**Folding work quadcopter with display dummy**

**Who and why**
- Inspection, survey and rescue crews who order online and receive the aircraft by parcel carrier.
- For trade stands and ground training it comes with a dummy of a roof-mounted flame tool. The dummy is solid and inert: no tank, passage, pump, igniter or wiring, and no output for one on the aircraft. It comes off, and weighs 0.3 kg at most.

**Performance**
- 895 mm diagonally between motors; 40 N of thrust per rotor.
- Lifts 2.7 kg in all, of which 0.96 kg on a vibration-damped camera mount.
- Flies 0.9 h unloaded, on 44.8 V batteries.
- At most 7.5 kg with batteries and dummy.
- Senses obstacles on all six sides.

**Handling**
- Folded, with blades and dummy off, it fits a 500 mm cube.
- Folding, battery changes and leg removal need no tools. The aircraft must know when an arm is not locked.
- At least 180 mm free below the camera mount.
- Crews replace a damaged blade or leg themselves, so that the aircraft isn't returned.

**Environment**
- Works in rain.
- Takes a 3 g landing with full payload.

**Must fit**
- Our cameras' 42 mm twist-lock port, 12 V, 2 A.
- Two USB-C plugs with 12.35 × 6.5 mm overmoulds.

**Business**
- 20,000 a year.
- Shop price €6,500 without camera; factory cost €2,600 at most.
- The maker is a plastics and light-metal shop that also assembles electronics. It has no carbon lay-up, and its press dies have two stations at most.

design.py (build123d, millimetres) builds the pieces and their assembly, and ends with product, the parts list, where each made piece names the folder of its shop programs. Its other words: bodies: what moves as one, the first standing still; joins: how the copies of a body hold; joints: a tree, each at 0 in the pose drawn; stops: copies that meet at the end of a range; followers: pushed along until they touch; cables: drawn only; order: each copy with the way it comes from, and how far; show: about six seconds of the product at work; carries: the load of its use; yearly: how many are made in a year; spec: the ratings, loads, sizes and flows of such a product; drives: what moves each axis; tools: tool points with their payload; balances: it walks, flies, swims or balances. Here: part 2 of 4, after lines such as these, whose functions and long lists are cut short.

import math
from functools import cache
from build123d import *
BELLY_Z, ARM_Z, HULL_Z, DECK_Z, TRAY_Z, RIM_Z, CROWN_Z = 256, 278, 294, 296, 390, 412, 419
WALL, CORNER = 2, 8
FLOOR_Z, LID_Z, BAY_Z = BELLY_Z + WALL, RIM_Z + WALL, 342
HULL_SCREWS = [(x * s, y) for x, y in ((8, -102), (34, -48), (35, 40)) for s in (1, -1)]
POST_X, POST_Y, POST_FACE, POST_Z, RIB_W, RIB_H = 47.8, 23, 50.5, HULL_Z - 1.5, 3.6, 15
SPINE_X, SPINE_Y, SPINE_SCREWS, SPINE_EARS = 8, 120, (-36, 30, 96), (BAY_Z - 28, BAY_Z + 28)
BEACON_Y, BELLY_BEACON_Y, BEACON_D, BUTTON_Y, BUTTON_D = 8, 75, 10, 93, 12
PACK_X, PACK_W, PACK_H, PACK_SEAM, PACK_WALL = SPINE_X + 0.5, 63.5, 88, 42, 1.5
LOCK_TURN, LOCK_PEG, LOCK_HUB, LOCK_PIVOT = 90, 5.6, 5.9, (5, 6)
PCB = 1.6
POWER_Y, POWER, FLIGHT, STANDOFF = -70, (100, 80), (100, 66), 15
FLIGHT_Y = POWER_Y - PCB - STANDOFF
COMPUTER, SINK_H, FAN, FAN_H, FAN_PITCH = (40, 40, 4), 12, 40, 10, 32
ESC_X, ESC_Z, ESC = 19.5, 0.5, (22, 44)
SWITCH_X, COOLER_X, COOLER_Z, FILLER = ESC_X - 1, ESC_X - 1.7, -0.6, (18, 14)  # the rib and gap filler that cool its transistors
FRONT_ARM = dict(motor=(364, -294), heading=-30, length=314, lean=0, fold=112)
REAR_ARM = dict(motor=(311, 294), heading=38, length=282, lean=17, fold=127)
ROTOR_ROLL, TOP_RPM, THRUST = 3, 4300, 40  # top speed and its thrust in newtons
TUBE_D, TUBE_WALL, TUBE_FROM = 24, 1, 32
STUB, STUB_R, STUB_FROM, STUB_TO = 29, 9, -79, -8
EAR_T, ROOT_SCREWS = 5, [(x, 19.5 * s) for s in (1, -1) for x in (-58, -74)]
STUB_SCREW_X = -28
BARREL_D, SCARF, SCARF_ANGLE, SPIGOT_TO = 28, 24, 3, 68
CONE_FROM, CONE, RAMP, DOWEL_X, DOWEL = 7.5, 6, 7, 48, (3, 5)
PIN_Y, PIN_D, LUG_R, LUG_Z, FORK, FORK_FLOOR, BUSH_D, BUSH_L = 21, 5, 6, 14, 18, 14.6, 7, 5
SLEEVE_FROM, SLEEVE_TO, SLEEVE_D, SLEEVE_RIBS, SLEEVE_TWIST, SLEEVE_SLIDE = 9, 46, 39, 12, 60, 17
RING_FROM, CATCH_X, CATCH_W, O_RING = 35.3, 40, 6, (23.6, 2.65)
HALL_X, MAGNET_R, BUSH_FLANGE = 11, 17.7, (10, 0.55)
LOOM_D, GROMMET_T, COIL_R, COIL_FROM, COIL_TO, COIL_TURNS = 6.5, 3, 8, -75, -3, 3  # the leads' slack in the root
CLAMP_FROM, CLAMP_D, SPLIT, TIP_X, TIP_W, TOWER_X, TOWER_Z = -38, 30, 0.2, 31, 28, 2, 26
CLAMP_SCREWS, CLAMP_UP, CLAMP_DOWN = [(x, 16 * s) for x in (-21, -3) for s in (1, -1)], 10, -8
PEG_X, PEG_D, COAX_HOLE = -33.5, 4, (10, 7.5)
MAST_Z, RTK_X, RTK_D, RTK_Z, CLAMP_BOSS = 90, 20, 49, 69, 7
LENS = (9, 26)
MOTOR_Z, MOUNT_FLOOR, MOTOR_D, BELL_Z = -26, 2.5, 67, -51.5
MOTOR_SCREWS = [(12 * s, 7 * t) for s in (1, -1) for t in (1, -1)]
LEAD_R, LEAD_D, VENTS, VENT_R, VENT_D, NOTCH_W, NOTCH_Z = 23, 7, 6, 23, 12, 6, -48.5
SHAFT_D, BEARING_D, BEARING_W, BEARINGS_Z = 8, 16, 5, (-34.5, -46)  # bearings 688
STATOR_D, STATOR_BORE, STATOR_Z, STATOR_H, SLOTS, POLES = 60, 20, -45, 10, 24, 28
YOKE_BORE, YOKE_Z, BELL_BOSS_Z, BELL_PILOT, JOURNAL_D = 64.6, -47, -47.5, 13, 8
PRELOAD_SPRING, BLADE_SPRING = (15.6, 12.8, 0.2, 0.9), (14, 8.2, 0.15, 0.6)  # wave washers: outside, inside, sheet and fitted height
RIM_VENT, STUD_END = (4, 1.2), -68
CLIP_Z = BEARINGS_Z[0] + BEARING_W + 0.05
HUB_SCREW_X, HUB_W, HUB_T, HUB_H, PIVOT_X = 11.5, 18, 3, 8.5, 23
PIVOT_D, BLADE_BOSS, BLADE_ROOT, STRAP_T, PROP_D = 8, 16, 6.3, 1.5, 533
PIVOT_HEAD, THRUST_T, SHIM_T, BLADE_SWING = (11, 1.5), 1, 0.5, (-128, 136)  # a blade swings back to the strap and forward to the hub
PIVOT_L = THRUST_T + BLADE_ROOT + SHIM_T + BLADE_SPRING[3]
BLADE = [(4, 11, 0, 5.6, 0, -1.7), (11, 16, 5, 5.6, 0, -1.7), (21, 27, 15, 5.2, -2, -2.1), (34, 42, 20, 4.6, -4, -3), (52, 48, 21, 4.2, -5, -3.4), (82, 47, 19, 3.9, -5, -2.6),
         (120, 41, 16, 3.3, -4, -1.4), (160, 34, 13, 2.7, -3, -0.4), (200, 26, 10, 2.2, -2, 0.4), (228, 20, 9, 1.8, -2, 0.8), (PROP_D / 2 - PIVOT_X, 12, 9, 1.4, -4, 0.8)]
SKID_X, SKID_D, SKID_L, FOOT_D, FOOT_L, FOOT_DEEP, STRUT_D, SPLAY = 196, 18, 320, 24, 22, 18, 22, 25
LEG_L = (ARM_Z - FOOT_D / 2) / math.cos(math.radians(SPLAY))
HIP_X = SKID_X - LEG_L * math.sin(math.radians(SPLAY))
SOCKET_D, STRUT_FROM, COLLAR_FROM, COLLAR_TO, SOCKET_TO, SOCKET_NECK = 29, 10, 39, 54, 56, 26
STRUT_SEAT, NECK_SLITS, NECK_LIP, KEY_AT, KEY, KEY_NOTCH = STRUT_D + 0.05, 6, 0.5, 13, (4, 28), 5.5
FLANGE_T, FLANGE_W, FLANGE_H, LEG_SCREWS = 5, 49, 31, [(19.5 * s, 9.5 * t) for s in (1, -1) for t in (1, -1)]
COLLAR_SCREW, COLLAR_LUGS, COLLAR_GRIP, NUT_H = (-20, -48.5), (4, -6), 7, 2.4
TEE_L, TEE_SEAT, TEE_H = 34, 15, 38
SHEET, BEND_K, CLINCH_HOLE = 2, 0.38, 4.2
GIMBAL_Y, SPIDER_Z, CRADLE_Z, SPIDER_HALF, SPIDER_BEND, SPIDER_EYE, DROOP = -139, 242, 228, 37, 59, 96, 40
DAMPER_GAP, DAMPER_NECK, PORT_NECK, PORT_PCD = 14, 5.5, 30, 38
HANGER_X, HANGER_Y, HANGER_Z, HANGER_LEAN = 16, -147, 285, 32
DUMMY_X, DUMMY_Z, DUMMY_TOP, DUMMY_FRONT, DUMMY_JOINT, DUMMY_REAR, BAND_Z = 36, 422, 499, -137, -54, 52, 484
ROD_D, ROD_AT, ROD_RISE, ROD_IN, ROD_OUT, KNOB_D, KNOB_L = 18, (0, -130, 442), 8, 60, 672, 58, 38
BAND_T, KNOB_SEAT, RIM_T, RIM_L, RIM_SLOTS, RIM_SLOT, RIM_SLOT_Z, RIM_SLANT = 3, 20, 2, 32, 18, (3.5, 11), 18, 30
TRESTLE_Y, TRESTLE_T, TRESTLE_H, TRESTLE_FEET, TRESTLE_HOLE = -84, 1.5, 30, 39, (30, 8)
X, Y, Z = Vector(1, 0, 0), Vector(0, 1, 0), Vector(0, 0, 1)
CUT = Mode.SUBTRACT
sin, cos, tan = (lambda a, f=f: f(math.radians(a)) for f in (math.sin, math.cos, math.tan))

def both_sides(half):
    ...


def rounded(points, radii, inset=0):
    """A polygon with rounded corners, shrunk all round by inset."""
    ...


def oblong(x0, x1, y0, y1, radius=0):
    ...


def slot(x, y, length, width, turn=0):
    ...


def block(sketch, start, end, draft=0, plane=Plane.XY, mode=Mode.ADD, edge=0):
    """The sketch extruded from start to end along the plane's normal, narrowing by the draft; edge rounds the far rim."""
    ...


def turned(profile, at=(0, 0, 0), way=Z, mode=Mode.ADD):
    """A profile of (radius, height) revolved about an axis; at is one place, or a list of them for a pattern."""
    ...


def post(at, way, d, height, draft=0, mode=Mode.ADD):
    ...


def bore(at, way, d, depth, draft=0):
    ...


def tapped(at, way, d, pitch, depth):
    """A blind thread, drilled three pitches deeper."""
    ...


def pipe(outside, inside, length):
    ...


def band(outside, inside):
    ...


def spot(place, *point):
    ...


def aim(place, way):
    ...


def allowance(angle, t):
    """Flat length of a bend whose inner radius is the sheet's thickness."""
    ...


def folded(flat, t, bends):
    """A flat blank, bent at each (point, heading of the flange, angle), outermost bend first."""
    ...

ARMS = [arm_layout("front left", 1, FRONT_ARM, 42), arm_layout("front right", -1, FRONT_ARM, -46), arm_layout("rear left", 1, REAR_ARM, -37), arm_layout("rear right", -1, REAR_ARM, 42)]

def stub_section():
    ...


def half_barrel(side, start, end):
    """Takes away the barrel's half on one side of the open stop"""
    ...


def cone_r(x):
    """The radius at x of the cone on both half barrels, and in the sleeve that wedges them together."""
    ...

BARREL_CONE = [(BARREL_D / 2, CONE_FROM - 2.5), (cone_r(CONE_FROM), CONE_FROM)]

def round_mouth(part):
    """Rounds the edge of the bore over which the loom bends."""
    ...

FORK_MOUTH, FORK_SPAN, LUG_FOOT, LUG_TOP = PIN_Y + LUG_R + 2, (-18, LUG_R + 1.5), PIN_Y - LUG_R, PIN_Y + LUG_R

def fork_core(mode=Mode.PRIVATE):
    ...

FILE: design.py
@cache
def arm_root_casting():
    lug = rounded([(-17, 6), (-0.6, 6), (-0.6, LUG_FOOT), (LUG_R, LUG_FOOT), (LUG_R, LUG_TOP), (-4.5, LUG_TOP), (-17, 12.5)], [1, 1, 0.6, LUG_R - 0.3, LUG_R - 0.3, 7, 1])
    with BuildPart() as root:
        turned([(0, STUB_TO), (BARREL_D / 2, STUB_TO), *BARREL_CONE, (cone_r(SCARF - 1), SCARF - 1), (BARREL_D / 2 - 0.8, SCARF - 0.2), (0, SCARF - 0.2)], way=X)
        half_barrel(1, 0, SCARF)
        block(stub_section(), STUB_FROM, STUB_TO, plane=Plane.YZ)
        turned([(BARREL_D / 2, STUB_TO), (19, STUB_TO - 2.5), (19, STUB_TO)], way=X, mode=CUT)
        for side in (1, -1):
            block(lug, 0, side * LUG_Z, 1.5)
            block(oblong(STUB_FROM + 0.5, -53.5, -23.5, 23.5, 4), 0, side * EAR_T / 2, 3)
        block(oblong(-12.6, 12.6, -12.6, 12.6, 7.6), STUB_FROM, STUB_TO - 3, 1.2, Plane.YZ, CUT)  # the cables' way
        bore((SCARF, 0, 0), -X, 21, SCARF - STUB_TO + 3, 1.7)
        round_mouth(root)
        fork_core(CUT)
    return root.part


def make_arm_root():
    with BuildPart() as root:
        add(arm_root_casting())
        block(oblong(-20, 10, FORK_FLOOR, 30), -FORK / 2, FORK / 2, mode=CUT)
        bore((0, PIN_Y, LUG_Z), -Z, PIN_D, 2 * LUG_Z)
        bore((0, PIN_Y, LUG_Z), -Z, PIN_D + LEAD_IN, 1, 45)
        bore((HALL_X, -cone_r(CONE_FROM), 0), Y, 3.1, 7)
        bore((STUB_SCREW_X, 0, STUB / 2), -Z, 2.5, STUB)
        for x, y in ROOT_SCREWS:
            bore((x, y, EAR_T / 2), -Z, 3.4, EAR_T)
    return root.part


KNUCKLE, KNUCKLE_TO, LEAD_IN = FORK - 2 * BUSH_FLANGE[1] - 0.1, SLEEVE_FROM - 1, 0.6


@cache
def hinge_end_casting():
    knuckle = rounded([(-LUG_R, LUG_FOOT), (0.8, LUG_FOOT), (0.8, 9), (KNUCKLE_TO, 9), (KNUCKLE_TO, PIN_Y), (4, LUG_TOP), (-LUG_R, LUG_TOP)], [LUG_R - 0.3, 0.6, 0.6, 0.6, 1, 7, LUG_R - 0.3])
    spigot = TUBE_D / 2 - TUBE_WALL - 0.1
    with BuildPart() as end:
        turned([(0, 0.2), (BARREL_D / 2, 0.2), *BARREL_CONE, (BARREL_D / 2, SCARF), (BARREL_D / 2, TUBE_FROM - 0.3), (spigot, TUBE_FROM), (spigot, SPIGOT_TO - 0.5), (spigot - 0.4, SPIGOT_TO), (0, SPIGOT_TO)], way=X)
        half_barrel(-1, 0, SCARF)
        for side in (1, -1):
            block(knuckle, 0, side * (KNUCKLE / 2 + 0.3), 1.5)
        for side in (1, -1):
            bore((0, PIN_Y, 0), Z * side, BUSH_D - 1.4, FORK / 2, -2)
        turned([(0, 0), (10.5, 0), (9.6, SCARF + 3), (8, SCARF + 3), (9.2, SPIGOT_TO), (0, SPIGOT_TO)], way=X, mode=CUT)
        round_mouth(end)
    return end.part


def make_hinge_end():
    with BuildPart() as end:
        add(hinge_end_casting())
        for side in (1, -1):
            block(oblong(-10, 12, FORK_FLOOR, 30), side * KNUCKLE / 2, side * FORK, mode=CUT)
            bore((0, PIN_Y, side * KNUCKLE / 2), -Z * side, BUSH_D + LEAD_IN, 1, 45)
        bore((0, PIN_Y, KNUCKLE / 2), -Z, BUSH_D, KNUCKLE)
        bore((DOWEL_X, 0, 0), -Y, DOWEL[0], TUBE_D / 2)
    return end.part


PIN_SHANK, PIN_HEAD, PIN_GROOVE, PIN_NECK, PIN_L = PIN_D + 0.03, (8, 1.6), (-2 * LUG_Z - 0.25, -2 * LUG_Z - 1), 4, 2 * LUG_Z + 2.5  # groove for DIN 6799 4
PIN_PILOT = PIN_D - 0.1
PIN_PROFILE = [(0, -PIN_L), (PIN_PILOT / 2 - 0.4, -PIN_L), (PIN_PILOT / 2, 0.4 - PIN_L), (PIN_PILOT / 2, 0.5 - 2 * LUG_Z), (PIN_SHANK / 2, 1 - 2 * LUG_Z), (PIN_SHANK / 2, 0)]


def make_hinge_pin():
    with BuildPart() as pin:
        turned([*PIN_PROFILE, (PIN_HEAD[0] / 2, 0), (PIN_HEAD[0] / 2, PIN_HEAD[1] - 0.5), (PIN_HEAD[0] / 2 - 0.5, PIN_HEAD[1]), (0, PIN_HEAD[1])])
        turned([(PIN_NECK / 2, PIN_GROOVE[0]), (PIN_NECK / 2, PIN_GROOVE[1]), (PIN_D, PIN_GROOVE[1]), (PIN_D, PIN_GROOVE[0])], mode=CUT)
    return pin.part


def ramp(side):
    """The slanted face on which a ledge of the sleeve meets a lug of the lock ring"""
    return Plane((CATCH_X, -side * CATCH_W / 2, 0), z_dir=(cos(RAMP), side * sin(RAMP), 0))


SLEEVE_WAIST = CATCH_X - CATCH_W * tan(RAMP) - SLEEVE_SLIDE


def make_lock_sleeve():
    """Twisted shut, its ramps drive its cone onto the half barrels; both lock themselves, and 20 degrees are left for wear."""
    r, outside = cone_r(SLEEVE_WAIST), SLEEVE_D / 2 - 1.1
    with BuildPart() as sleeve:
        turned([(cone_r(SLEEVE_FROM) + 0.4, SLEEVE_FROM), (outside, SLEEVE_FROM), (outside - 0.6, SLEEVE_TO - 3), (17.1, SLEEVE_TO), (r + 0.33, SLEEVE_TO), (r, SLEEVE_WAIST), (cone_r(SLEEVE_FROM + 0.5), SLEEVE_FROM + 0.5)], way=X)
        with BuildPart(mode=Mode.PRIVATE) as ribs:
            for k in range(SLEEVE_RIBS):
                block(oblong(16.5, 21, -2.9, 2.9), SLEEVE_FROM, SLEEVE_TO, 1, Plane.YZ.rotated((k * 360 / SLEEVE_RIBS, 0, 0)))
            turned([(0, SLEEVE_FROM), (SLEEVE_D / 2 + 0.2, SLEEVE_FROM), (SLEEVE_D / 2 - 0.1, SLEEVE_TO - 7), (17.4, SLEEVE_TO - 2), (0, SLEEVE_TO - 2)], way=X, mode=Mode.INTERSECT)
        add(ribs.part)
        with BuildPart(mode=Mode.PRIVATE) as bayonet:  # two grooves, and the ledges that turn behind the lock ring's lugs
            half = CATCH_W / 2 + 0.35
            block(oblong(-half, half, -20, 20), SLEEVE_TO, SLEEVE_WAIST, 0.55, Plane.YZ.rotated((-SLEEVE_TWIST, 0, 0)))
            for side in (1, -1):
                sector = rounded([(0, side * 2), *[(side * 26 * sin(a), side * 26 * cos(a)) for a in (SLEEVE_TWIST, 0, -36)]], 0)
                add(block(sector, SLEEVE_TO, RING_FROM, 0.55, Plane.YZ, Mode.PRIVATE).split(ramp(side)))
            post((SLEEVE_TO, 0, 0), -X, 31.8, SLEEVE_TO - SLEEVE_WAIST, 0.55, Mode.INTERSECT)
        add(bayonet.part, mode=CUT)
        bore((SLEEVE_FROM, -MAGNET_R, 0), X, 2.1, 2)
    return sleeve.part


def make_lock_ring():
    """Bonded and dowelled on the tube; its two lugs keep the sleeve captive and lock it"""
    r, end = TUBE_D / 2 + 0.05, DOWEL_X + 4.5
    with BuildPart() as ring:
        for side in (1, -1):
            add(block(oblong(-CATCH_W / 2, CATCH_W / 2, side * 10, side * 16), CATCH_X - 1, CATCH_X, 0, Plane.YZ, Mode.PRIVATE).split(ramp(side)))
        block(oblong(-CATCH_W / 2, CATCH_W / 2, -16, 16), CATCH_X, CATCH_X + 4, 1, Plane.YZ)
        turned([(0, CATCH_X - 1), (15.4, CATCH_X - 1), (15.5, CATCH_X), (15.4, CATCH_X + 4), (0, CATCH_X + 4)], way=X, mode=Mode.INTERSECT)
        turned([(0, RING_FROM), (BARREL_D / 2 - 0.1, RING_FROM), (BARREL_D / 2, CATCH_X), (BARREL_D / 2 - 0.1, end - 2.5), (r + 1.1, end), (0, end)], way=X)
        bore((RING_FROM, 0, 0), X, 2 * r, end - RING_FROM, -0.5)
        bore((DOWEL_X, 0, 0), -Y, DOWEL[0], BARREL_D)
    return ring.part


def make_friction_ring():
    with BuildPart() as ring:
        Torus(sum(O_RING) / 2, O_RING[1] / 2)
    return ring.part


def slit_grommet(outline):
    """Opens to go round the finished loom, and grips it"""
    with BuildSketch() as flat:
        add(outline)
        Circle(LOOM_D / 2, mode=CUT)
        Rectangle(STUB, 0.3, align=(Align.MIN, Align.CENTER), mode=CUT)
    return flat.sketch


def loom_grommet_flat():
    return slit_grommet(Circle(9.7, mode=Mode.PRIVATE))


def root_grommet_flat():
    return slit_grommet(oblong(-12.8, 12.8, -12.8, 12.8, 7.8))


def make_loom_grommet():
    return folded(loom_grommet_flat(), GROMMET_T, [])


def make_root_grommet():
    return folded(root_grommet_flat(), GROMMET_T, [])


def make_lead_grommet():
    """Lines the way of the phase leads through mount and motor base"""
    r, depth = LEAD_D / 2, MOTOR_Z + MOUNT_FLOOR - BASE_RIM_Z
    with BuildPart() as grommet:
        turned([(r - 0.7, -depth), (r, -depth), (r, 0), (r + 1, 0), (r + 1, 0.8), (r - 0.7, 0.8)])
    return grommet.part


def make_hinge_bush():
    """z = 0 lies under the flange, whose chamfer leads the knuckle into the fork."""
    r, (across, t) = BUSH_D / 2 + 0.015, BUSH_FLANGE
    with BuildPart() as bush:
        turned([(PIN_D / 2, -BUSH_L), (r - 0.3, -BUSH_L), (r, 0.5 - BUSH_L), (r, 0), (across / 2, 0), (across / 2, 0.15), (across / 2 - 0.8, t), (PIN_D / 2 + 0.3, t), (PIN_D / 2, t - 0.3)])
    return bush.part


def pellet(d, height):
    with BuildPart() as part:
        post((0, 0, 0), Z, d, height)
        chamfer(part.edges().filter_by(GeomType.CIRCLE), 0.15)
    return part.part


def make_sleeve_magnet():
    return pellet(2, 2)


def make_lock_sensor():
    return pellet(3, 3.2)


def arm_tube(sizes):
    """In the tip's coordinates. Its holes set the rotor's roll against the fold: one for the mount's peg, and one for the dowel of either side"""
    turn = sizes["lean"] - ROTOR_ROLL
    with BuildPart() as tube:
        add(Rot(0, -90, 0) * pipe(TUBE_D, TUBE_D - 2 * TUBE_WALL, sizes["length"] - TUBE_FROM))
        bore((PEG_X, 0, 0), -Z, PEG_D, TUBE_D)
        for side in (1, -1):
            bore((DOWEL_X - sizes["length"], 0, 0), Vector(0, side * cos(turn), sin(turn)), DOWEL[0], TUBE_D)
    return tube.part


def make_front_arm_tube():
    return arm_tube(FRONT_ARM)


def make_rear_arm_tube():
    return arm_tube(REAR_ARM)


# Arm tips


def clamp_half(side, reach):
    """Half a sleeve round the tube with its four screw bosses, above the split (1) or below it (-1)."""
    r = CLAMP_D / 2
    sleeve = turned([(9, CLAMP_FROM), (r - 0.4, CLAMP_FROM + 0.5), (r + 0.6, CLAMP_FROM + 1.5), (r + 0.6, CLAMP_FROM + 4), (r, CLAMP_FROM + 5), (r, TOWER_X + 3), (r - 1.6, TOWER_X + 7), (9, TOWER_X + 7.5)], way=X, mode=Mode.PRIVATE)
    add(split(sleeve, Plane((0, 0, side * SPLIT), z_dir=Z * side), mode=Mode.PRIVATE))
    for x in {x for x, y in CLAMP_SCREWS}:
        block(slot(x, 0, 2 * CLAMP_SCREWS[0][1] + CLAMP_BOSS, CLAMP_BOSS, 90), side * SPLIT, reach, 2)


def tube_seat(side):
    """The seat of the tube, and the notch for the light's lens."""
    bore((CLAMP_FROM - 1, 0, 0), X, TUBE_D, TOWER_X + 4 - CLAMP_FROM)
    block(rounded(both_sides([(LENS[0] / 2 + 0.5, 0), (LENS[0] / 2 + 0.05, side * (LENS[1] / 2 + 0.05))]), 0), TIP_X - 4, TIP_X + 1, plane=Plane.YZ, mode=CUT)


def board_slots(start, end, draft):
    """Ribs between which the speed controller stands"""
    for side in (1, -1):
        for x in (ESC_X - 1.05, ESC_X + PCB + 1.05):
            block(oblong(x - 1, x + 1, side * (ESC[0] / 2 - 1.2), side * (TIP_W / 2 - 1)), start, end, draft)


def mount_tub(wall, z):
    keel = Plane((-21, 0, MOTOR_Z), z_dir=(cos(35), 0, sin(35)))
    outline = oblong(wall * 3 - 35, TIP_X - wall, wall - TIP_W / 2, TIP_W / 2 - wall, 5.5 - wall)
    return block(outline, -SPLIT, z, 2 if wall else 1, mode=Mode.PRIVATE).split(keel.offset(wall))


@cache
def motor_mount_casting():
    floor = MOTOR_Z + MOUNT_FLOOR
    with BuildPart() as mount:
        add(mount_tub(0, MOTOR_Z))
        clamp_half(-1, CLAMP_DOWN)
        add(mount_tub(1.6, floor), mode=CUT)
        block(oblong(-5, -1, -13, 13), floor, -4, 2)  # second saddle
        block(oblong(COOLER_X - 2.8, COOLER_X, -13.2, 13.2), floor, COOLER_Z, 1)
        for side in (1, -1):
            block(oblong(ESC_X - 1, ESC_X + PCB + 1, side * 10.1, side * 12.8), floor, ESC_Z - ESC[1] / 2, 2)
            block(oblong(COOLER_X - 1.2, ESC_X - 0.8, side * 10, side * 12.9), floor, -13.2, 2)
        board_slots(floor, -13, 2)
        tube_seat(-1)
        post((PEG_X, 0, -TUBE_D / 2 - 0.2), Z, PEG_D - 0.08, WALL, 2)  # keys the tube
        post((0, 0, MOTOR_Z), -Z, BEARING_D - 0.1, 1.2, 5)  # pilot for the motor
        bore((LEAD_R, 0, floor), -Z, LEAD_D + 0.6, MOUNT_FLOOR, 6)
    return mount.part


def make_motor_mount():
    with BuildPart() as mount:
        add(motor_mount_casting())
        for x, y in MOTOR_SCREWS:
            bore((x, y, MOTOR_Z), Z, 3.4, MOUNT_FLOOR)
        for x, y in CLAMP_SCREWS:
            bore((x, y, 0), -Z, 2.5, -CLAMP_DOWN)
    return mount.part


def tower_outline(inset):
    return oblong(TOWER_X + inset, TIP_X - inset, inset - TIP_W / 2, TIP_W / 2 - inset, 5.5 - inset)


def make_tip_housing():
    with BuildPart() as housing:
        block(tower_outline(0), SPLIT, TOWER_Z, 1)
        clamp_half(1, CLAMP_UP)
        block(oblong(TOWER_X - 8, TOWER_X + 10, -9.5, 9.5, 8.5), 11, 21, 37)  # blends the sleeve into the tower
        block(tower_outline(1.8), SPLIT, TOWER_Z - WALL, 1, mode=CUT)
        block(tower_outline(2.1), TOWER_Z, TOWER_Z + 3, 4)  # spigot for the antenna
        block(tower_outline(3.7), TOWER_Z + 3, TOWER_Z, 1, mode=CUT)
        for side in (1, -1):
            block(oblong(ESC_X - 1, ESC_X + PCB + 1, side * 10.1, side * 12.8), TOWER_Z - WALL, ESC_Z + ESC[1] / 2 + 0.1, 1)
        board_slots(TOWER_Z - WALL, 15, 1)
        tube_seat(1)
        bore((*COAX_HOLE, TOWER_Z), -Z, 4.5, WALL)
        for x, y in CLAMP_SCREWS:
            bore((x, y, 0), Z, 2.8, CLAMP_UP, -0.5)
    return housing.part


TIP_GASKET_T = 0.5


def tip_gasket_flat():
    """Lies along one side of the split, from the tube to the lens"""
    with BuildSketch() as flat:
        add(band(*(oblong(2 * CLAMP_FROM, TIP_X - inset, inset - TIP_W / 2, TIP_W / 2 - inset, 5.5 - inset) for inset in (0, 1.9))))
        add(oblong(CLAMP_FROM + 0.5, TIP_X, LENS[0] / 2 + 0.1, TIP_W), mode=Mode.INTERSECT)
    return flat.sketch


def make_tip_gasket():
    return folded(tip_gasket_flat(), TIP_GASKET_T, [])


def make_gap_filler():
    """Injected between the speed controller's transistors and the cooling rib"""
    low, high = COOLER_Z - FILLER[1] - 0.5, COOLER_Z - 0.5
    rib = lambda z: (COOLER_X - (z - MOTOR_Z - MOUNT_FLOOR) * tan(1), z)
    with BuildPart() as filler:
        block(rounded([rib(low), (SWITCH_X, low), (SWITCH_X, high), rib(high)], 0), -FILLER[0] / 2, FILLER[0] / 2, plane=Plane.XZ)
    return filler.part


def make_light_lens():
    with BuildPart() as lens:
        block(oblong(-LENS[0] / 2 - 2, LENS[0] / 2 + 2, -LENS[1] / 2 - 2.5, LENS[1] / 2 + 2.5, 3), 0, 2, 20)
        block(oblong(-LENS[0] / 2, LENS[0] / 2, -LENS[1] / 2, LENS[1] / 2, 0.5), 0, -1.8)
        turned([(0, 2), (4.2, 2), (3.2, 2.5), (0, 2.8)], [(0, side * LENS[1] / 4, 0) for side in (1, -1)])
    return lens.part


def make_antenna_cover():
    with BuildPart() as cover:
        for wall, mode in ((0, Mode.ADD), (1.5, CUT)):
            with BuildSketch(Plane.XY.offset(TOWER_Z)):
                add(tower_outline(0.5 + wall))
            with BuildSketch(Plane.XY.offset(TOWER_Z + 4)):
                add(tower_outline(0.7 + wall))
            with BuildSketch(Plane.XY.offset(TOWER_Z + 12)):
                add(oblong(6.5 + wall, 30 - wall, wall - 12.4, 12.4 - wall, 4.8 - wall))
            with BuildSketch(Plane.XY.offset(MAST_Z - wall)):
                add(oblong(11 + wall, 28 - wall, wall - 8.5, 8.5 - wall, 4 - wall))
            loft(ruled=True, mode=mode)
        fillet(cover.edges().group_by(Axis.Z)[-1], 1.2)
    return cover.part


RTK_FLOOR = TOWER_Z + 3


def make_rtk_base():
    r = RTK_D / 2
    with BuildPart() as base:
        turned([(0, TOWER_Z), (r - 3, TOWER_Z), (r, RTK_FLOOR - 0.8), (r, RTK_FLOOR), (r - 1.6, RTK_FLOOR), (r - 1.85, RTK_FLOOR + 2.5), (r - 3.2, RTK_FLOOR + 2.5), (r - 3.4, RTK_FLOOR), (0, RTK_FLOOR)], (RTK_X, 0, 0))
        block(tower_outline(2), TOWER_Z, RTK_FLOOR, 4, mode=CUT)
    return base.part


def make_rtk_cap():
    with BuildPart() as cap:
        for wall, mode in ((0, Mode.ADD), (1.5, CUT)):
            cone = post((0, 0, 0), Z, RTK_D - 2 * wall, RTK_Z - RTK_FLOOR - wall, 5.5, Mode.PRIVATE)
            add(cone.fillet(3 - wall, cone.faces().sort_by(Axis.Z)[-1].edges()), mode=mode)
    return cap.part


def make_rtk_antenna():
    with BuildPart() as antenna:
        turned([(0, 0), (19, 0), (19, PCB), (13, PCB), (13, 30), (0, 30)])
    return antenna.part


def make_link_antenna():
    with BuildPart() as antenna:
        block(oblong(-3, 3, -7, 7, 1), 0, 4)
        block(oblong(-0.5, 0.5, -5, 5), 4, 58)
    return antenna.part


# Motors

BASE_RIM_Z, BEARING_SEAT = -31, BEARING_D + 0.01  # H7: the outer rings slide, and a wave washer under the upper one preloads both
SPRING_SEAT_Z = BEARINGS_Z[0] - PRELOAD_SPRING[3]
BASE_TOP = [(27.5, MOTOR_Z), (MOTOR_D / 2, -28)]
BASE_UNDER = [(STATOR_BORE / 2 - 0.52, BEARINGS_Z[1]), (STATOR_BORE / 2 - 0.02, BEARINGS_Z[1] + 0.5), (STATOR_BORE / 2 - 0.02, STATOR_Z + STATOR_H), (11.5, STATOR_Z + STATOR_H),
              (11.5, BASE_RIM_Z), (MOTOR_D / 2, BASE_RIM_Z)]


def make_motor_base():
    r = BEARING_SEAT / 2
    seats = [(r + 0.3, MOTOR_Z), (r, MOTOR_Z - 0.3), (r, SPRING_SEAT_Z), (r - 1, SPRING_SEAT_Z), (r - 1, BEARINGS_Z[1] + BEARING_W), (r, BEARINGS_Z[1] + BEARING_W), (r, BEARINGS_Z[1] + 0.3), (r + 0.3, BEARINGS_Z[1])]
    with BuildPart() as base:
        turned([*seats, *BASE_UNDER, *BASE_TOP[::-1]])
        with BuildSketch(Plane.XY.offset(MOTOR_Z)):
            with Locations(*MOTOR_SCREWS):
                Circle(1.5)
            with PolarLocations(LEAD_R, 2 * VENTS):
                Circle(LEAD_D / 2)
        extrude(amount=BASE_RIM_Z - MOTOR_Z, mode=CUT)
        with BuildSketch(Plane.XY.offset(BASE_RIM_Z)):
            with PolarLocations(LEAD_R, 2 * VENTS):
                Rectangle(MOTOR_D, RIM_VENT[0], align=(Align.MIN, Align.CENTER))
        extrude(amount=RIM_VENT[1], mode=CUT)
    return base.part


def make_stator():
    with BuildPart() as stator:
        with BuildSketch(Plane.XY.offset(STATOR_Z)):
            Circle(STATOR_D / 2)
            Circle(STATOR_D / 2 - 1.2, mode=CUT)
            with PolarLocations(STATOR_D / 2, SLOTS, 180 / SLOTS):
                Rectangle(4, 1.6, mode=CUT)
            Circle(20.5)
            Circle(STATOR_BORE / 2, mode=CUT)
        extrude(amount=STATOR_H)
        with Locations((0, 0, STATOR_Z + STATOR_H / 2)), PolarLocations(24.6, SLOTS):
            Box(8.8, 4.8, STATOR_H + 4)  # a wound tooth
    return stator.part


def make_magnet_ring():
    with BuildPart() as ring:
        turned([(YOKE_BORE / 2, YOKE_Z), (MOTOR_D / 2, YOKE_Z), (MOTOR_D / 2, BASE_RIM_Z - 0.7), (YOKE_BORE / 2, BASE_RIM_Z - 0.7)])
        with Locations((0, 0, STATOR_Z + STATOR_H / 2)), PolarLocations(STATOR_D / 2 + 1.5, POLES):
            Box(2.2, 5.4, STATOR_H)
    return ring.part


BELL_END, BELL_WEB_Z, BELL_LIP_Z = BELL_Z - 3, BELL_Z + 1.8, YOKE_Z + 1.7
BELL_RECESS, BELL_PLAY = (15, YOKE_BORE / 2 - 1.5), 0.02


def make_rotor_bell():
    lip, pilot = YOKE_BORE / 2 - BELL_PLAY, BELL_PILOT / 2 - BELL_PLAY
    with BuildPart() as bell:
        turned([(JOURNAL_D / 2, BELL_END), (pilot - 0.4, BELL_END), (pilot, BELL_END + 0.4), (pilot, BELL_Z), (MOTOR_D / 2 - 0.6, BELL_Z), (MOTOR_D / 2, BELL_Z + 0.6), (MOTOR_D / 2, YOKE_Z), (lip, YOKE_Z), (lip, BELL_LIP_Z),
                (BELL_RECESS[1], BELL_LIP_Z), (BELL_RECESS[1], BELL_WEB_Z), (BELL_RECESS[0], BELL_WEB_Z), (BELL_RECESS[0], BELL_BOSS_Z), (JOURNAL_D / 2, BELL_BOSS_Z)])
        with BuildSketch(Plane.XY.offset(BELL_Z)):
            with PolarLocations(VENT_R, VENTS, 180 / VENTS):
                Circle(VENT_D / 2)
            with GridLocations(2 * HUB_SCREW_X, 0, 2, 1):
                Circle(1.5)
        extrude(amount=BELL_BOSS_Z - BELL_Z, mode=CUT)
        with BuildSketch(Plane.XY.offset(NOTCH_Z)):  # drains
            with PolarLocations(YOKE_BORE / 2, VENTS):
                Rectangle(8, NOTCH_W)
        extrude(amount=5, mode=CUT)
    return bell.part


SHAFT_TOP, SHAFT_COLLAR, SHAFT_STEP, COLLAR_Z, JOURNAL_END, STUD_RELIEF = CLIP_Z + 1.8, 13.5, 10, BEARINGS_Z[1] - 0.4, BELL_END + 0.5, (3, 1.6)
SHAFT_SEAT, SHAFT_PRESS, CLIP_GROOVE = SHAFT_D + 0.005, JOURNAL_D + 0.02, (7.6, 0.9)  # k5, r6, and a groove to DIN 471


def make_rotor_shaft():
    """A nut on its M4 stud clamps the pressed-on bell against the collar."""
    r, j, g, neck, thread_z = SHAFT_SEAT / 2, SHAFT_PRESS / 2, CLIP_GROOVE[0] / 2, STUD_RELIEF[0] / 2, JOURNAL_END - STUD_RELIEF[1]
    with BuildPart() as shaft:
        turned([(0, STUD_END), (1.5, STUD_END), (2, STUD_END + 0.5), (2, thread_z), (neck, thread_z), (neck, JOURNAL_END), (j - 0.3, JOURNAL_END), (j, JOURNAL_END + 0.6), (j, BELL_BOSS_Z),
                (SHAFT_COLLAR / 2, BELL_BOSS_Z), (SHAFT_COLLAR / 2, COLLAR_Z), (SHAFT_STEP / 2, COLLAR_Z), (SHAFT_STEP / 2, BEARINGS_Z[1]), (r, BEARINGS_Z[1]), (r, CLIP_Z - 0.05), (g, CLIP_Z - 0.05),
                (g, CLIP_Z - 0.05 + CLIP_GROOVE[1]), (r, CLIP_Z - 0.05 + CLIP_GROOVE[1]), (r, SHAFT_TOP - 0.3), (r - 0.3, SHAFT_TOP), (0, SHAFT_TOP)])
    return shaft.part


def make_bearing_inner_ring():
    return pipe(10.6, SHAFT_D, BEARING_W)


def make_bearing_outer_ring():
    return pipe(BEARING_D, 11, BEARING_W)


def make_shaft_circlip():
    inner = CLIP_GROOVE[0] / 2
    with BuildPart() as ring:
        with BuildSketch():
            with Locations((0, 0.3)):
                Circle(inner + 1.2)
            with Locations((0, -4.6)):
                Rectangle(6.6, 4.6)
            Circle(inner + 3.2, mode=Mode.INTERSECT)
            Circle(inner, mode=CUT)
            Rectangle(1.8, 10, align=(Align.CENTER, Align.MAX), mode=CUT)
            with Locations((-2.1, -5.4), (2.1, -5.4)):
                Circle(0.6, mode=CUT)
        extrude(amount=0.8)
    return ring.part


# Propellers


def make_propeller_hub():
    """z = 0 lies on the bell, and the blades lie beyond +z."""
    with BuildPart() as hub:
        block(slot(0, 0, 2 * PIVOT_X + HUB_W, HUB_W), 0, HUB_H)
        for side in (1, -1):
            bore((side * PIVOT_X, 0, 0), Z, PIVOT_D, HUB_H)
            bore((side * PIVOT_X, 0, 0), Z, *PIVOT_SEAT)
            bore((side * HUB_SCREW_X, 0, 0), Z, 3.4, HUB_T)
            bore((side * HUB_SCREW_X, 0, HUB_T), Z, 6.5, HUB_H)
        bore((0, 0, 0), Z, BELL_PILOT, HUB_H)
    return hub.part


PIVOT_SEAT, PIVOT_PRESS, PIVOT_THREAD = (PIVOT_HEAD[0] + 1, PIVOT_HEAD[1] + 0.1), PIVOT_D + 0.03, 8
PIVOT_NECK = HUB_H - PIVOT_SEAT[1]


def make_blade_pin():
    """Pressed through the hub up to its head; it carries the blade's 710 N alone, at 100 MPa. z = 0 lies on the hub's face"""
    r, (across, high) = PIVOT_PRESS / 2, PIVOT_HEAD
    with BuildPart() as pin:
        turned([(0, -PIVOT_L), (r - 0.3, -PIVOT_L), (r, 0.5 - PIVOT_L), (r, PIVOT_NECK), (across / 2, PIVOT_NECK), (across / 2, PIVOT_NECK + high), (0, PIVOT_NECK + high)])
        tapped((0, 0, -PIVOT_L), Z, 4, 0.7, PIVOT_THREAD)
    return pin.part


def hub_strap_flat():
    with BuildSketch() as flat:
        Rectangle(2 * PIVOT_X, 10)
        with GridLocations(2 * PIVOT_X, 0, 2, 1):
            Circle(BLADE_SPRING[0] / 2)
        fillet([v for v in flat.vertices() if abs(v.Y) > 1], 3)
        with GridLocations(PIVOT_X, 0, 3, 1):
            Circle(2.15, mode=CUT)
    return flat.sketch


def make_hub_strap():
    return folded(hub_strap_flat(), STRAP_T, [])

def blade_section(x, width, pitch, thick, sweep, drop):
    """A flat-bottomed airfoil whose leading edge lies toward +y, with a land at each edge."""
    land = 0.8
    point = lambda s, up: Vector(x, sweep + width * (0.5 - s), drop + width * (0.5 - s) * tan(pitch) + up)
    back = [point(s, land / 2 + 0.85 * (thick - land) * f) for s, f in ((0, 0), (0.08, 0.6), (0.3, 1), (0.65, 0.7), (1, 0))]
    face = [point(s, -land / 2 - 0.15 * (thick - land) * f) for s, f in ((1, 0), (0.65, 0.55), (0.3, 1), (0.08, 0.8), (0, 0))]
    steps = [0, 0.14, 0.38, 0.7, 1]
    return Wire([Edge.make_spline(back, parameters=steps), Edge.make_line(back[-1], face[0]), Edge.make_spline(face, parameters=[1 - s for s in steps[::-1]]), Edge.make_line(face[-1], back[0])])


@cache
def blade_airfoil():
    return Solid.make_loft([blade_section(*row) for row in BLADE])


def make_anticlockwise_blade():
    r = BLADE_BOSS / 2
    with BuildPart() as blade:
        add(blade_airfoil())
        turned([(0, -BLADE_ROOT / 2), (r - 0.1, -BLADE_ROOT / 2), (r, BLADE[0][5]), (r - 0.2, BLADE_ROOT / 2), (0, BLADE_ROOT / 2)])
        bore((0, 0, -BLADE_ROOT / 2), Z, PIVOT_D + 0.2, BLADE_ROOT)
    return blade.part


def make_clockwise_blade():
    with BuildPart() as blade:
        add(make_anticlockwise_blade())
        mirror(about=Plane.XZ, mode=Mode.REPLACE)
    return blade.part


# Legs

LEG_WAY = Vector(sin(SPLAY), 0, -cos(SPLAY))
FLANGE_X = POST_FACE - HIP_X


def socket_cores():
    """The elbow's hollows: one from the flange, square to the strut, and one up the strut's seat"""
    out = LEG_WAY.cross(Y)
    ring = lambda r, at, way: Wire([Edge.make_circle(r, Plane(at, x_dir=Y, z_dir=way))])
    return (Solid.make_loft([ring(11.5, X * FLANGE_X, X), ring(8.4, out * -11 - LEG_WAY * 7.8, out + X * 0.2)]),
            Solid.make_loft([ring(r, out * x + LEG_WAY * s, LEG_WAY) for r, x, s in ((9, 0, STRUT_FROM + 1), (7.7, -0.3, -4.5), (4.3, -3.2, -12.5))], ruled=True))


def flange_outline():
    w, h = FLANGE_W / 2, FLANGE_H / 2
    return rounded([(0, -h), (w, 0.6 - h), (w, h - 0.6), (0, h), (-w, h - 0.6), (-w, 0.6 - h)], [0, 4, 4] * 2)


def neck_slits():
    """They part the neck into fingers, which the collar closes on the strut"""
    outline = oblong(8, SOCKET_NECK / 2 + 1.2, -1.2, 1.2)
    return [Rot(0, -SPLAY, 0) * Rot(0, 0, k * 360 / NECK_SLITS) * block(outline, -SOCKET_TO, -COLLAR_FROM - 0.5, 1.5, mode=Mode.PRIVATE, edge=0.6) for k in range(NECK_SLITS)]


@cache
def leg_socket_casting():
    """An elbow on a flange; the origin is where the strut's axis meets the arms' level."""
    with BuildPart() as socket:
        with BuildLine():
            FilletPolyline((FLANGE_X + 1, 0, 0), (0, 0, 0), LEG_WAY * COLLAR_FROM, radius=SOCKET_D / 2 + 1.5)
        with BuildSketch(Plane.YZ.offset(FLANGE_X + 1)):
            Circle(SOCKET_D / 2)
        sweep()
        r = SOCKET_NECK / 2  # its lip keeps the collar on
        turned([(0, COLLAR_FROM), (r, COLLAR_FROM), (r, COLLAR_TO + 0.1), (r + NECK_LIP, COLLAR_TO + 0.2), (r - 0.2, SOCKET_TO), (0, SOCKET_TO)], way=LEG_WAY)
        w, h = FLANGE_W / 2, FLANGE_H / 2
        plate = block(flange_outline(), FLANGE_X, FLANGE_X + FLANGE_T + 1, plane=Plane.YZ, mode=Mode.PRIVATE)
        ridge = block(rounded([(FLANGE_X, -w), (FLANGE_X + FLANGE_T + 0.2, -w), (FLANGE_X + FLANGE_T + 0.8, 0), (FLANGE_X + FLANGE_T + 0.2, w), (FLANGE_X, w)], 0), -h, h, mode=Mode.PRIVATE)
        add(plate & ridge)
        bore(LEG_WAY * SOCKET_TO, -LEG_WAY, STRUT_D - 0.4, SOCKET_TO - STRUT_FROM - 0.4, 0.8)  # cores
        bore(LEG_WAY * SOCKET_TO, -LEG_WAY, STRUT_D + 1.4, 2, 30)
        add([*socket_cores(), *neck_slits()], mode=CUT)
    return socket.part


def make_leg_socket():
    with BuildPart() as socket:
        add(leg_socket_casting())
        bore(LEG_WAY * SOCKET_TO, -LEG_WAY, STRUT_SEAT, SOCKET_TO - STRUT_FROM)
        bore(LEG_WAY * KEY_AT - Y * SOCKET_D / 2, Y, KEY[0], SOCKET_D)
        for y, z in LEG_SCREWS:
            bore((FLANGE_X, y, z), X, 3.4, FLANGE_T)
            bore((FLANGE_X + FLANGE_T - 1, y, z), X, 6.5, 2)
    return socket.part


def make_leg_collar():
    """A slit collar that a thumb screw draws shut on the socket's fingers; z runs up the strut."""
    (x, z), (head, nut) = COLLAR_SCREW, COLLAR_LUGS
    with BuildPart() as collar:
        turned([(0, -COLLAR_FROM), (16, -COLLAR_FROM), (15.8, 3 - COLLAR_TO), (14.6, -COLLAR_TO), (0, -COLLAR_TO)])
        block(rounded([(-12, -COLLAR_FROM), (x - 5, -COLLAR_FROM), (x - 4.5, -COLLAR_TO), (-12, -COLLAR_TO)], [0, 0, 3, 0]), -head, -nut, plane=Plane.XZ)
        r = SOCKET_NECK / 2  # a long lead-in rides over the socket's lip, and the band beyond it bears on the fingers' tips
        turned([(0, COLLAR_FROM), (r + NECK_LIP, COLLAR_FROM), (r, COLLAR_TO - COLLAR_GRIP), (r, COLLAR_TO), (0, COLLAR_TO)], way=-Z, mode=CUT)
        block(oblong(-30, 0, -1, 1), -COLLAR_FROM, -COLLAR_TO, 0.6, mode=CUT)
        bore((x, nut, z), Y, 3.4, head - nut)
        with BuildSketch(Plane.XZ.offset(-nut)):
            with Locations((x, z)):
                RegularPolygon(2.72, 6, major_radius=False, rotation=30)
        extrude(amount=-NUT_H, mode=CUT)
    return collar.part


def make_leg_tee():
    with BuildPart() as tee:
        turned([(0, -TEE_L / 2), (10.4, -TEE_L / 2), (11.4, -TEE_L / 2 + 4), (11.4, TEE_L / 2 - 4), (10.4, TEE_L / 2), (0, TEE_L / 2)], way=Y)
        turned([(0, 0), (10.5, 0), (13.2, TEE_SEAT - 1), (13.2, TEE_H - 2), (12.5, TEE_H), (0, TEE_H)])
        for z, wide, long in ((2, 10.2, 16), (9, 10.4, 15.4), (13, 10.6, 14), (19, 10.8, 13)):  # the blend between both sockets
            with BuildSketch(Plane.XY.offset(z)):
                Ellipse(wide, long)
        loft()
        turned([(0, -TEE_L / 2), (SKID_D / 2 + 0.2, -TEE_L / 2), (SKID_D / 2 + 0.04, 0), (SKID_D / 2 + 0.2, TEE_L / 2), (0, TEE_L / 2)], way=Y, mode=CUT)
        turned([(0, TEE_SEAT - 4), (9.5, TEE_SEAT - 4), (10, TEE_SEAT), (STRUT_D / 2 + 0.03, TEE_SEAT), (STRUT_D / 2 + 0.24, TEE_H), (0, TEE_H)], mode=CUT)
        for side in (1, -1):  # keys for the strut's notches
            block(oblong(-KEY[0] / 2 - 0.05, KEY[0] / 2 + 0.05, side * 9, side * 11.5), TEE_SEAT - 4, TEE_SEAT + 3, 0.6)
    return tee.part


def make_leg_strut():
    """Notched at both ends, in line: for the tee's keys and the socket's cross pin"""
    length = LEG_L - STRUT_FROM - TEE_SEAT
    with BuildPart() as strut:
        add(pipe(STRUT_D, STRUT_D - 2 * TUBE_WALL, length))
        for z in (0, length):
            block(slot(0, z, 2 * KEY_NOTCH, KEY[0] + 0.05, 90), -STRUT_D, STRUT_D, plane=Plane.XZ, mode=CUT)
    return strut.part


def make_skid_tube():
    return pipe(SKID_D, SKID_D - 2 * TUBE_WALL, SKID_L)


def make_foot():
    r = FOOT_D / 2
    with BuildPart() as foot:
        turned([(0, 0), (r - 1, 0), (r, 1.5), (r, 13), (r - 0.7, 14), (r, 15), (r, FOOT_L - 2.5), (r - 2.5, FOOT_L), (0, FOOT_L)])
        bore((0, 0, 0), Z, SKID_D - 0.3, FOOT_DEEP)
    return foot.part


# Camera bracket

DIAGONALS = (45, 135, 225, 315)
SPIDER_BENDS = [((SPIDER_BEND * cos(a), SPIDER_BEND * sin(a)), a, -DROOP) for a in DIAGONALS]
DROOP_HALF = allowance(DROOP, SHEET) / 2
SPIDER_RUN = SPIDER_EYE - SPIDER_BEND - DROOP_HALF
EYE_R = SPIDER_BEND - DROOP_HALF + SHEET * sin(DROOP) + SPIDER_RUN * cos(DROOP)  # the underside of an upper eye
EYE_DROP = SHEET * (1 - cos(DROOP)) + SPIDER_RUN * sin(DROOP)
CRADLE_RUN = SPIDER_RUN + ((DAMPER_GAP + SHEET) * cos(DROOP) - SPIDER_Z + CRADLE_Z) / sin(DROOP)
CRADLE_BEND = SPIDER_BEND + (SPIDER_RUN - CRADLE_RUN) * cos(DROOP) - (DAMPER_GAP + SHEET) * sin(DROOP)
CRADLE_BENDS = [((CRADLE_BEND * cos(a), CRADLE_BEND * sin(a)), a, -DROOP) for a in DIAGONALS]
SPIDER_SCREWS = [(s * SPIDER_HALF, t * SPIDER_HALF) for t in (-1, 1) for s in (1, -1)]
PORT_SCREWS = [(PORT_PCD / 2 * cos(a), PORT_PCD / 2 * sin(a)) for a in DIAGONALS]


def damper_arms(start, eye):
    with PolarLocations((start + eye) / 2, 4, DIAGONALS[0]):
        Rectangle(eye - start, 9)
    with PolarLocations(eye, 4, DIAGONALS[0]):
        Circle(7.5)
        Circle(DAMPER_NECK / 2, mode=CUT)


def bracket_spider_flat():
    with BuildSketch() as flat:
        RectangleRounded(2 * SPIDER_HALF + 9, 2 * SPIDER_HALF + 9, 5)
        damper_arms(40, SPIDER_EYE)
        RectangleRounded(2 * SPIDER_HALF - 7, 2 * SPIDER_HALF - 7, 10, mode=CUT)
        with Locations(*SPIDER_SCREWS):
            Circle(1.7, mode=CUT)
    return flat.sketch


def make_bracket_spider():
    return folded(bracket_spider_flat(), SHEET, SPIDER_BENDS)


def camera_cradle_flat():
    with BuildSketch() as flat:
        Circle(24)
        damper_arms(20, CRADLE_BEND + DROOP_HALF + CRADLE_RUN)
        Circle(PORT_NECK / 2 + 0.1, mode=CUT)
        with Locations(*PORT_SCREWS):
            Circle(1.45, mode=CUT)
    return flat.sketch


def make_camera_cradle():
    return folded(camera_cradle_flat(), SHEET, CRADLE_BENDS)


# The front hanger's flat runs along -y from its upper screws; it leans forward, then levels out on the spider.
HANGER_TAB = 6
HANGER_RUN = (HANGER_Z - HANGER_TAB - 2 * SHEET - SPIDER_Z - SHEET) / cos(HANGER_LEAN)
HANGER_KNEE = HANGER_TAB + allowance(HANGER_LEAN, SHEET)
HANGER_HEEL = HANGER_KNEE + HANGER_RUN + allowance(90 - HANGER_LEAN, SHEET)
HANGER_TOE = HANGER_HEEL + HANGER_Y - 2 * SHEET - HANGER_RUN * sin(HANGER_LEAN) - GIMBAL_Y + SPIDER_HALF
FRONT_HANGER_BENDS = [((0, -(HANGER_KNEE + HANGER_RUN + HANGER_HEEL) / 2), -90, 90 - HANGER_LEAN), ((0, -(HANGER_TAB + HANGER_KNEE) / 2), -90, HANGER_LEAN)]


def front_hanger_flat():
    knee, ankle, toe = -HANGER_KNEE - 2, 2 - HANGER_KNEE - HANGER_RUN, -HANGER_TOE - 5
    half = [(HANGER_X + 1, -4), (HANGER_X + 1, knee), (SPIDER_HALF - 4.5, ankle), (SPIDER_HALF - 4.5, toe), (SPIDER_HALF + 4.5, toe), (SPIDER_HALF + 4.5, ankle), (HANGER_X + 10, knee), (HANGER_X + 10, 4.5)]
    with BuildSketch() as flat:
        radii = [1, 3, 3, 3, 3, 3, 3, 7]
        add(rounded(both_sides(half), radii + radii[::-1]))
        with Locations(*both_sides([(HANGER_X, 0)])):
            Circle(1.7, mode=CUT)
        with Locations(*both_sides([(SPIDER_HALF, -HANGER_TOE)])):
            Circle(CLINCH_HOLE / 2, mode=CUT)
    return flat.sketch


def make_front_hanger():
    return folded(front_hanger_flat(), SHEET, FRONT_HANGER_BENDS)


# The rear hanger is a hat section between belly and spider.
HAT_TOP, HAT_SLOPE = 15, 40
HAT_RUN = (BELLY_Z - SPIDER_Z - 2 * SHEET - 3 * SHEET * (1 - cos(HAT_SLOPE))) / sin(HAT_SLOPE)
HAT_BEND = allowance(HAT_SLOPE, SHEET)
HAT_HOLE = 2 * HAT_BEND + HAT_RUN + SPIDER_HALF - 3 * SHEET * sin(HAT_SLOPE) - HAT_RUN * cos(HAT_SLOPE)
REAR_HANGER_BENDS = [((side * x, 0), 90 - 90 * side, angle) for x, angle in ((HAT_TOP + 1.5 * HAT_BEND + HAT_RUN, HAT_SLOPE), (HAT_TOP + HAT_BEND / 2, -HAT_SLOPE)) for side in (1, -1)]


def rear_hanger_flat():
    with BuildSketch() as flat:
        RectangleRounded(2 * HAT_HOLE + 10, 10, 3)
        with Locations(*both_sides([(HULL_SCREWS[0][0], 0)])):
            Circle(1.7, mode=CUT)
        with Locations(*both_sides([(HAT_HOLE, 0)])):
            Circle(CLINCH_HOLE / 2, mode=CUT)
    return flat.sketch


def make_rear_hanger():
    return folded(rear_hanger_flat(), SHEET, REAR_HANGER_BENDS)


def make_damper():
    """A ball between two necks, with flanges and a tail to pull it through; z = 0 lies under the upper eye."""
    neck, low = DAMPER_NECK / 2, -DAMPER_GAP - SHEET
    with BuildPart() as damper:
        turned([(0, low - 2), (6, low - 2), (6, low), (neck, low), (neck, -DAMPER_GAP), (4.5, -DAMPER_GAP), (4.5, 0), (neck, 0), (neck, SHEET), (6, SHEET), (6, SHEET + 1.2), (2, SHEET + 3), (2, SHEET + 13), (0, SHEET + 13)])
        with Locations((0, 0, -DAMPER_GAP / 2)):
            Sphere(DAMPER_GAP / 2)
    return damper.part


def make_camera_port():
    with BuildPart() as port:
        turned([(0, 12), (PORT_NECK / 2 - 1, 12), (PORT_NECK / 2, 11), (PORT_NECK / 2, 0), (22, 0), (22, -7), (19, -7), (19, -10), (21, -10), (21, -22), (16, -22), (16, -14), (0, -14)])
        with Locations((0, 0, -16.5)), PolarLocations(21.3, 16):
            Box(2, 3, 11, mode=CUT)
        for x, y in PORT_SCREWS:
            bore((x, y, 0), -Z, 2.5, 5.5)
    return port.part


# Display dummy: outer shapes only, solid and inert


def hood_outline(z, inset=0):
    """The hood's plan: upright below the rod, and leaning back above it."""
    rise = max(z - ROD_AT[2], 0) / (DUMMY_TOP - ROD_AT[2])
    return rounded(both_sides([(DUMMY_X - inset, DUMMY_FRONT + 22 * rise + inset), (DUMMY_X - inset, DUMMY_JOINT)]), [32 - inset, 3, 3, 32 - inset])


def dummy_band_flat():
    with BuildSketch() as flat:
        add(hood_outline(BAND_Z, -0.5))
        add(hood_outline(BAND_Z, 4), mode=CUT)
        add(oblong(-50, 50, -86, 0), mode=CUT)
    return flat.sketch


ROD_PLACE = Pos(*ROD_AT) * Rot(90 - ROD_RISE, 0, 0)


def make_dummy_hood():
    with BuildPart() as hood:
        for z, inset in ((DUMMY_Z, 4), (DUMMY_Z + 7, 0), (ROD_AT[2], 0), (DUMMY_TOP - 6, 0), (DUMMY_TOP, 3)):
            with BuildSketch(Plane.XY.offset(z)):
                add(hood_outline(z, inset))
        loft(ruled=True)
        block(dummy_band_flat(), BAND_Z, BAND_Z + BAND_T, mode=CUT)
        bore(spot(ROD_PLACE, 0, 0, -ROD_IN), aim(ROD_PLACE, Z), ROD_D + 0.2, ROD_IN + 15)
    return hood.part


def make_dummy_band():
    return folded(dummy_band_flat(), BAND_T, [])


def make_dummy_crest():
    top = DUMMY_TOP
    with BuildPart() as crest:
        block(rounded([(-113, top), (-8, top), (-8, top + 3), (-42, top + 19), (-78, top + 15), (-113, top + 3)], [0, 0, 0, 12, 60, 0]), -16, 16, plane=Plane.YZ)
        block(rounded([(-58, top + 5), (-24, top + 5), (-44, top + 14), (-66, top + 12)], 1.5), -16, 16, plane=Plane.YZ, mode=CUT)
    return crest.part


def make_dummy_block():
    side = [(DUMMY_JOINT, DUMMY_Z), (DUMMY_REAR - 9, DUMMY_Z), (DUMMY_REAR + 2, 455), (DUMMY_REAR - 9, DUMMY_TOP), (DUMMY_JOINT, DUMMY_TOP)]
    with BuildPart() as part:
        block(rounded(side, [0, 9, 60, 9, 0]), -DUMMY_X, DUMMY_X, plane=Plane.YZ)
        fillet([e for e in part.edges() if abs(e.center().X) > DUMMY_X - 1 and e.center().Y > DUMMY_JOINT + 1], 6)
        bore((0, BEACON_Y, DUMMY_Z), Z, BEACON_D + 8, 9, 5)  # clears the beacon
    return part.part


def make_dummy_boss():
    with BuildPart() as boss:
        turned([(0, 0), (12, 0), (12, 6), (18, 6), (18, 18), (16, 20), (0, 20)])
        with Locations((0, 0, 13)), PolarLocations(20, 8):
            Cylinder(4, 14, mode=CUT)
    return boss.part


def make_dummy_cleat():
    with BuildPart() as cleat:
        block(oblong(-36, 36, -10, 10, 2), 0, 3.5)
        block(oblong(-32, -20, -15, 15, 3), 0, 7)
    return cleat.part


def make_dummy_rod():
    with BuildPart() as rod:
        post((0, 0, -ROD_IN), Z, ROD_D, ROD_IN + ROD_OUT + KNOB_SEAT)
    return rod.part


def make_dummy_knob():
    r = KNOB_D / 2
    with BuildPart() as knob:
        turned([(0, 0), (r - 6, 0), (r - 1, 5), (r - 1, KNOB_L - 8), (r - 2.1, KNOB_L - 8), (r - 2.1, KNOB_L), (0, KNOB_L)])
        bore((0, 0, 0), Z, ROD_D + 0.2, KNOB_SEAT)
    return knob.part


def make_dummy_rim():
    with BuildPart() as rim:
        add(pipe(KNOB_D, KNOB_D - 2 * RIM_T, RIM_L))
        with Locations((0, 0, RIM_SLOT_Z)), PolarLocations((KNOB_D - RIM_T) / 2, RIM_SLOTS):
            Box(3 * RIM_T, *RIM_SLOT, rotation=(RIM_SLANT, 0, 0), mode=CUT)
    return rim.part


# The trestle's flat: x along the body, y upward from where the feet's bend begins.
TRESTLE_BEND = allowance(90, TRESTLE_T)
TRESTLE_BENDS = [((0, -TRESTLE_BEND / 2), -90, 90)]


def dummy_trestle_flat():
    top, hole = TRESTLE_H - 2 * TRESTLE_T, 2 * TRESTLE_T - TRESTLE_BEND - TRESTLE_HOLE[1]
    inner, outer, heel, screw = TRESTLE_FEET - 7, TRESTLE_FEET + 7, -TRESTLE_BEND - 1, TRESTLE_HOLE[0]
    foot = [(inner, heel), (screw - 5, heel), (screw - 5, hole - 4.5), (screw + 3, hole - 4.5), (outer, heel)]
    radii = [1.5, 1.5, 0.8, 2, 2, 2, 1, 1.5, 1.5]
    with BuildSketch() as flat:
        add(rounded(both_sides([(21, top - 11), (inner, 1), *foot, (outer, 1), (27, top)]), radii + radii[::-1]))
        for k in range(-3, 4):
            with Locations((7 * k, top - 5.5 + (0.8 if k % 2 else -0.8))):
                add(rounded([(-3.6, -2.1), (3.6, -2.1), (0, 4.2)], 0.8), rotation=180 * (k % 2), mode=CUT)
        for x, y in both_sides([(28.5, 16), (35, 7)]):
            with Locations((x, y)):
                add(rounded([(-3.1, -1.8), (3.1, -1.8), (0, 3.6)], 0.8), mode=CUT)
        with Locations((screw, hole), (-screw, hole)):
            Circle(1.7, mode=CUT)
    return flat.sketch


def make_dummy_trestle():
    return folded(dummy_trestle_flat(), TRESTLE_T, TRESTLE_BENDS)


# Standard parts

HEADS = {("ISO4762", 2.5): (4.5, 2.5, 2), ("ISO4762", 3): (5.5, 3, 2.5), ("ISO7380", 2.5): (4.7, 1.4, 1.5), ("ISO7380", 3): (5.7, 1.65, 2), ("ISO7380", 4): (7.6, 2.2, 2.5), ("ISO10642", 3): (6.72, 0, 2),
         ("TAPPING", 2.2): (4.2, 1.8, 1.5), ("TAPPING", 2.9): (5.5, 2.4, 2)}  # across, high, key


def key_socket(top, key, depth):
    with BuildSketch(mode=Mode.PRIVATE) as hexagon:
        RegularPolygon(key / 2, 6, major_radius=False)
    block(hexagon.sketch, top - depth, top, mode=CUT)


def make_screw(standard, d, length):
    across, high, key = HEADS[standard, d]
    r, head = d / 2, across / 2
    tip = [(0.1 * d, -length), (r, 0.8 * d - length)] if standard == "TAPPING" else [(0.38 * d, -length), (r, 0.12 * d - length)]
    crown = {"ISO4762": [(r, 0), (head, 0), (head, 0.9 * high), (0.9 * head, high)], "ISO7380": [(r, 0), (head, 0), (head, 0.15 * high), (0.9 * head, 0.4 * high), (0.45 * head, high)],
             "ISO10642": [(r, r - head), (head, 0)], "TAPPING": [(r, 0), (head, 0), (head, 0.58 * high), (0.66 * head, high)]}[standard]
    with BuildPart() as screw:
        turned([(0, -length), *tip, *crown, (0, high)])
        key_socket(high, key, 0.55 * key)
    return screw.part


def make_lock_screw():
    r, length = LOCK_PIVOT[0] / 2, LOCK_PIVOT[1]
    with BuildPart() as screw:
        turned([(0, -8), (1.6, -8), (2, -7.6), (2, -2), (1.5, -2), (1.5, 0), (r, 0), (r, length), (4.5, length), (4.5, length + 3.6), (4.1, length + 4), (0, length + 4)])
        key_socket(length + 4, 2.5, 2)
    return screw.part


def hexagon(height, across=5.5, d=3):
    with BuildPart() as nut:
        with BuildSketch():
            RegularPolygon(across / 2, 6, major_radius=False)
            Circle(d / 2, mode=CUT)
        extrude(amount=height)
    return nut.part


def make_collar_nut():
    return hexagon(NUT_H)


BELL_NUT_H = 4.65


def make_bell_nut():
    with BuildPart() as nut:
        turned([(2, 0), (5, 0), (5, 0.9), (2, 1.9)])
        add(hexagon(BELL_NUT_H, 7, 4))
    return nut.part


CLAMP_WASHER, CLAMP_SCREW_L = (6, 0.5), 16


def make_clamp_screw():
    """z = 0 lies under its captive washer."""
    with BuildPart() as screw:
        post((0, 0, 0), Z, *CLAMP_WASHER)
        add(Pos(0, 0, CLAMP_WASHER[1]) * make_screw("ISO4762", 2.5, CLAMP_SCREW_L))
    return screw.part


def make_spider_nut():
    with BuildPart() as nut:
        turned([(1.5, -0.9), (CLINCH_HOLE / 2, -0.9), (CLINCH_HOLE / 2, 0), (3.15, 0), (3.15, 1.5), (1.5, 1.5)])
    return nut.part


def make_collar_screw():
    with BuildPart() as screw:
        turned([(0, -10), (1.2, -10), (1.5, -9.7), (1.5, 0), (3, 0), (3, 5), (6, 5), (6, 7.2), (5.7, 7.5), (0, 7.5)])
        with Locations((0, 0, 6.25)), PolarLocations(6, 24):
            Box(0.6, 0.6, 2.5, rotation=(0, 0, 45), mode=CUT)
    return screw.part


def make_dowel(d, length):
    with BuildPart() as dowel:
        post((0, 0, 0), Z, d, length)
        chamfer(dowel.edges().filter_by(GeomType.CIRCLE), d / 10)
    return dowel.part


def make_standoff():
    return hexagon(STANDOFF)


def make_lock_insert():
    with BuildPart() as insert:
        turned([(2, 0), (2, -8), (2.5, -8), (2.5, 0)])
    return insert.part


def make_wave_washer(outside, inside, t, high):
    wave = (high - t) / 2
    rims = [Edge.make_spline([(d / 2 * cos(a), d / 2 * sin(a), wave + wave * cos(3 * a)) for a in range(0, 360, 10)], periodic=True) for d in (inside, outside)]
    with BuildPart() as washer:
        extrude(Face.make_surface_from_curves(*rims), t, Z)
    return washer.part


def make_blade_shim():
    return pipe(14, PIVOT_D + 0.1, SHIM_T)


def make_blade_washer():
    return pipe(15, PIVOT_D + 0.2, THRUST_T)


def make_pin_clip():
    with BuildPart() as clip:
        with BuildSketch():
            Circle(4.5)
            Circle(PIN_NECK / 2, mode=CUT)
            Rectangle(5, 3.3, align=(Align.MIN, Align.CENTER), mode=CUT)
        extrude(amount=0.7)
    return clip.part


# Where the pieces lie


def facing(at, way):
    return Plane(at, z_dir=way).location


def upright(y, x=0, z=BAY_Z):
    """A board or sensor that faces the nose."""
    return Pos(x, y, z) * Rot(90, 0, 0)


HERE, SIDES, FLIP, ALONG = Location(), (1, -1), Rot(180, 0, 0), Rot(0, 90, 0)
ROOTS, TIPS, ROTORS = ([arm[key] for arm in ARMS] for key in ("root", "tip", "rotor"))
PACKS = [Pos(PACK_X, 0, BAY_Z), Pos(-PACK_X, 0, BAY_Z) * Rot(0, 180, 0)]
HIPS = [Rot(0, 0, turn) * Pos(HIP_X, 0, ARM_Z) for turn in (0, 180)]
LEGS = [hip * Rot(0, -SPLAY, 0) for hip in HIPS]
SKIDS = [leg * Pos(0, 0, -LEG_L) for leg in LEGS]
PIVOTS = [rotor * Rot(0, 0, turn) * Pos(PIVOT_X, 0, BELL_Z - HUB_H) for rotor in ROTORS for turn in (0, 180)]
BLADE_DROP = THRUST_T + BLADE_ROOT / 2
SINK_Y = FLIGHT_Y - PCB - COMPUTER[2]
LOCK = Pos(0, SPINE_Y, BAY_Z) * Rot(90, 180, 0)
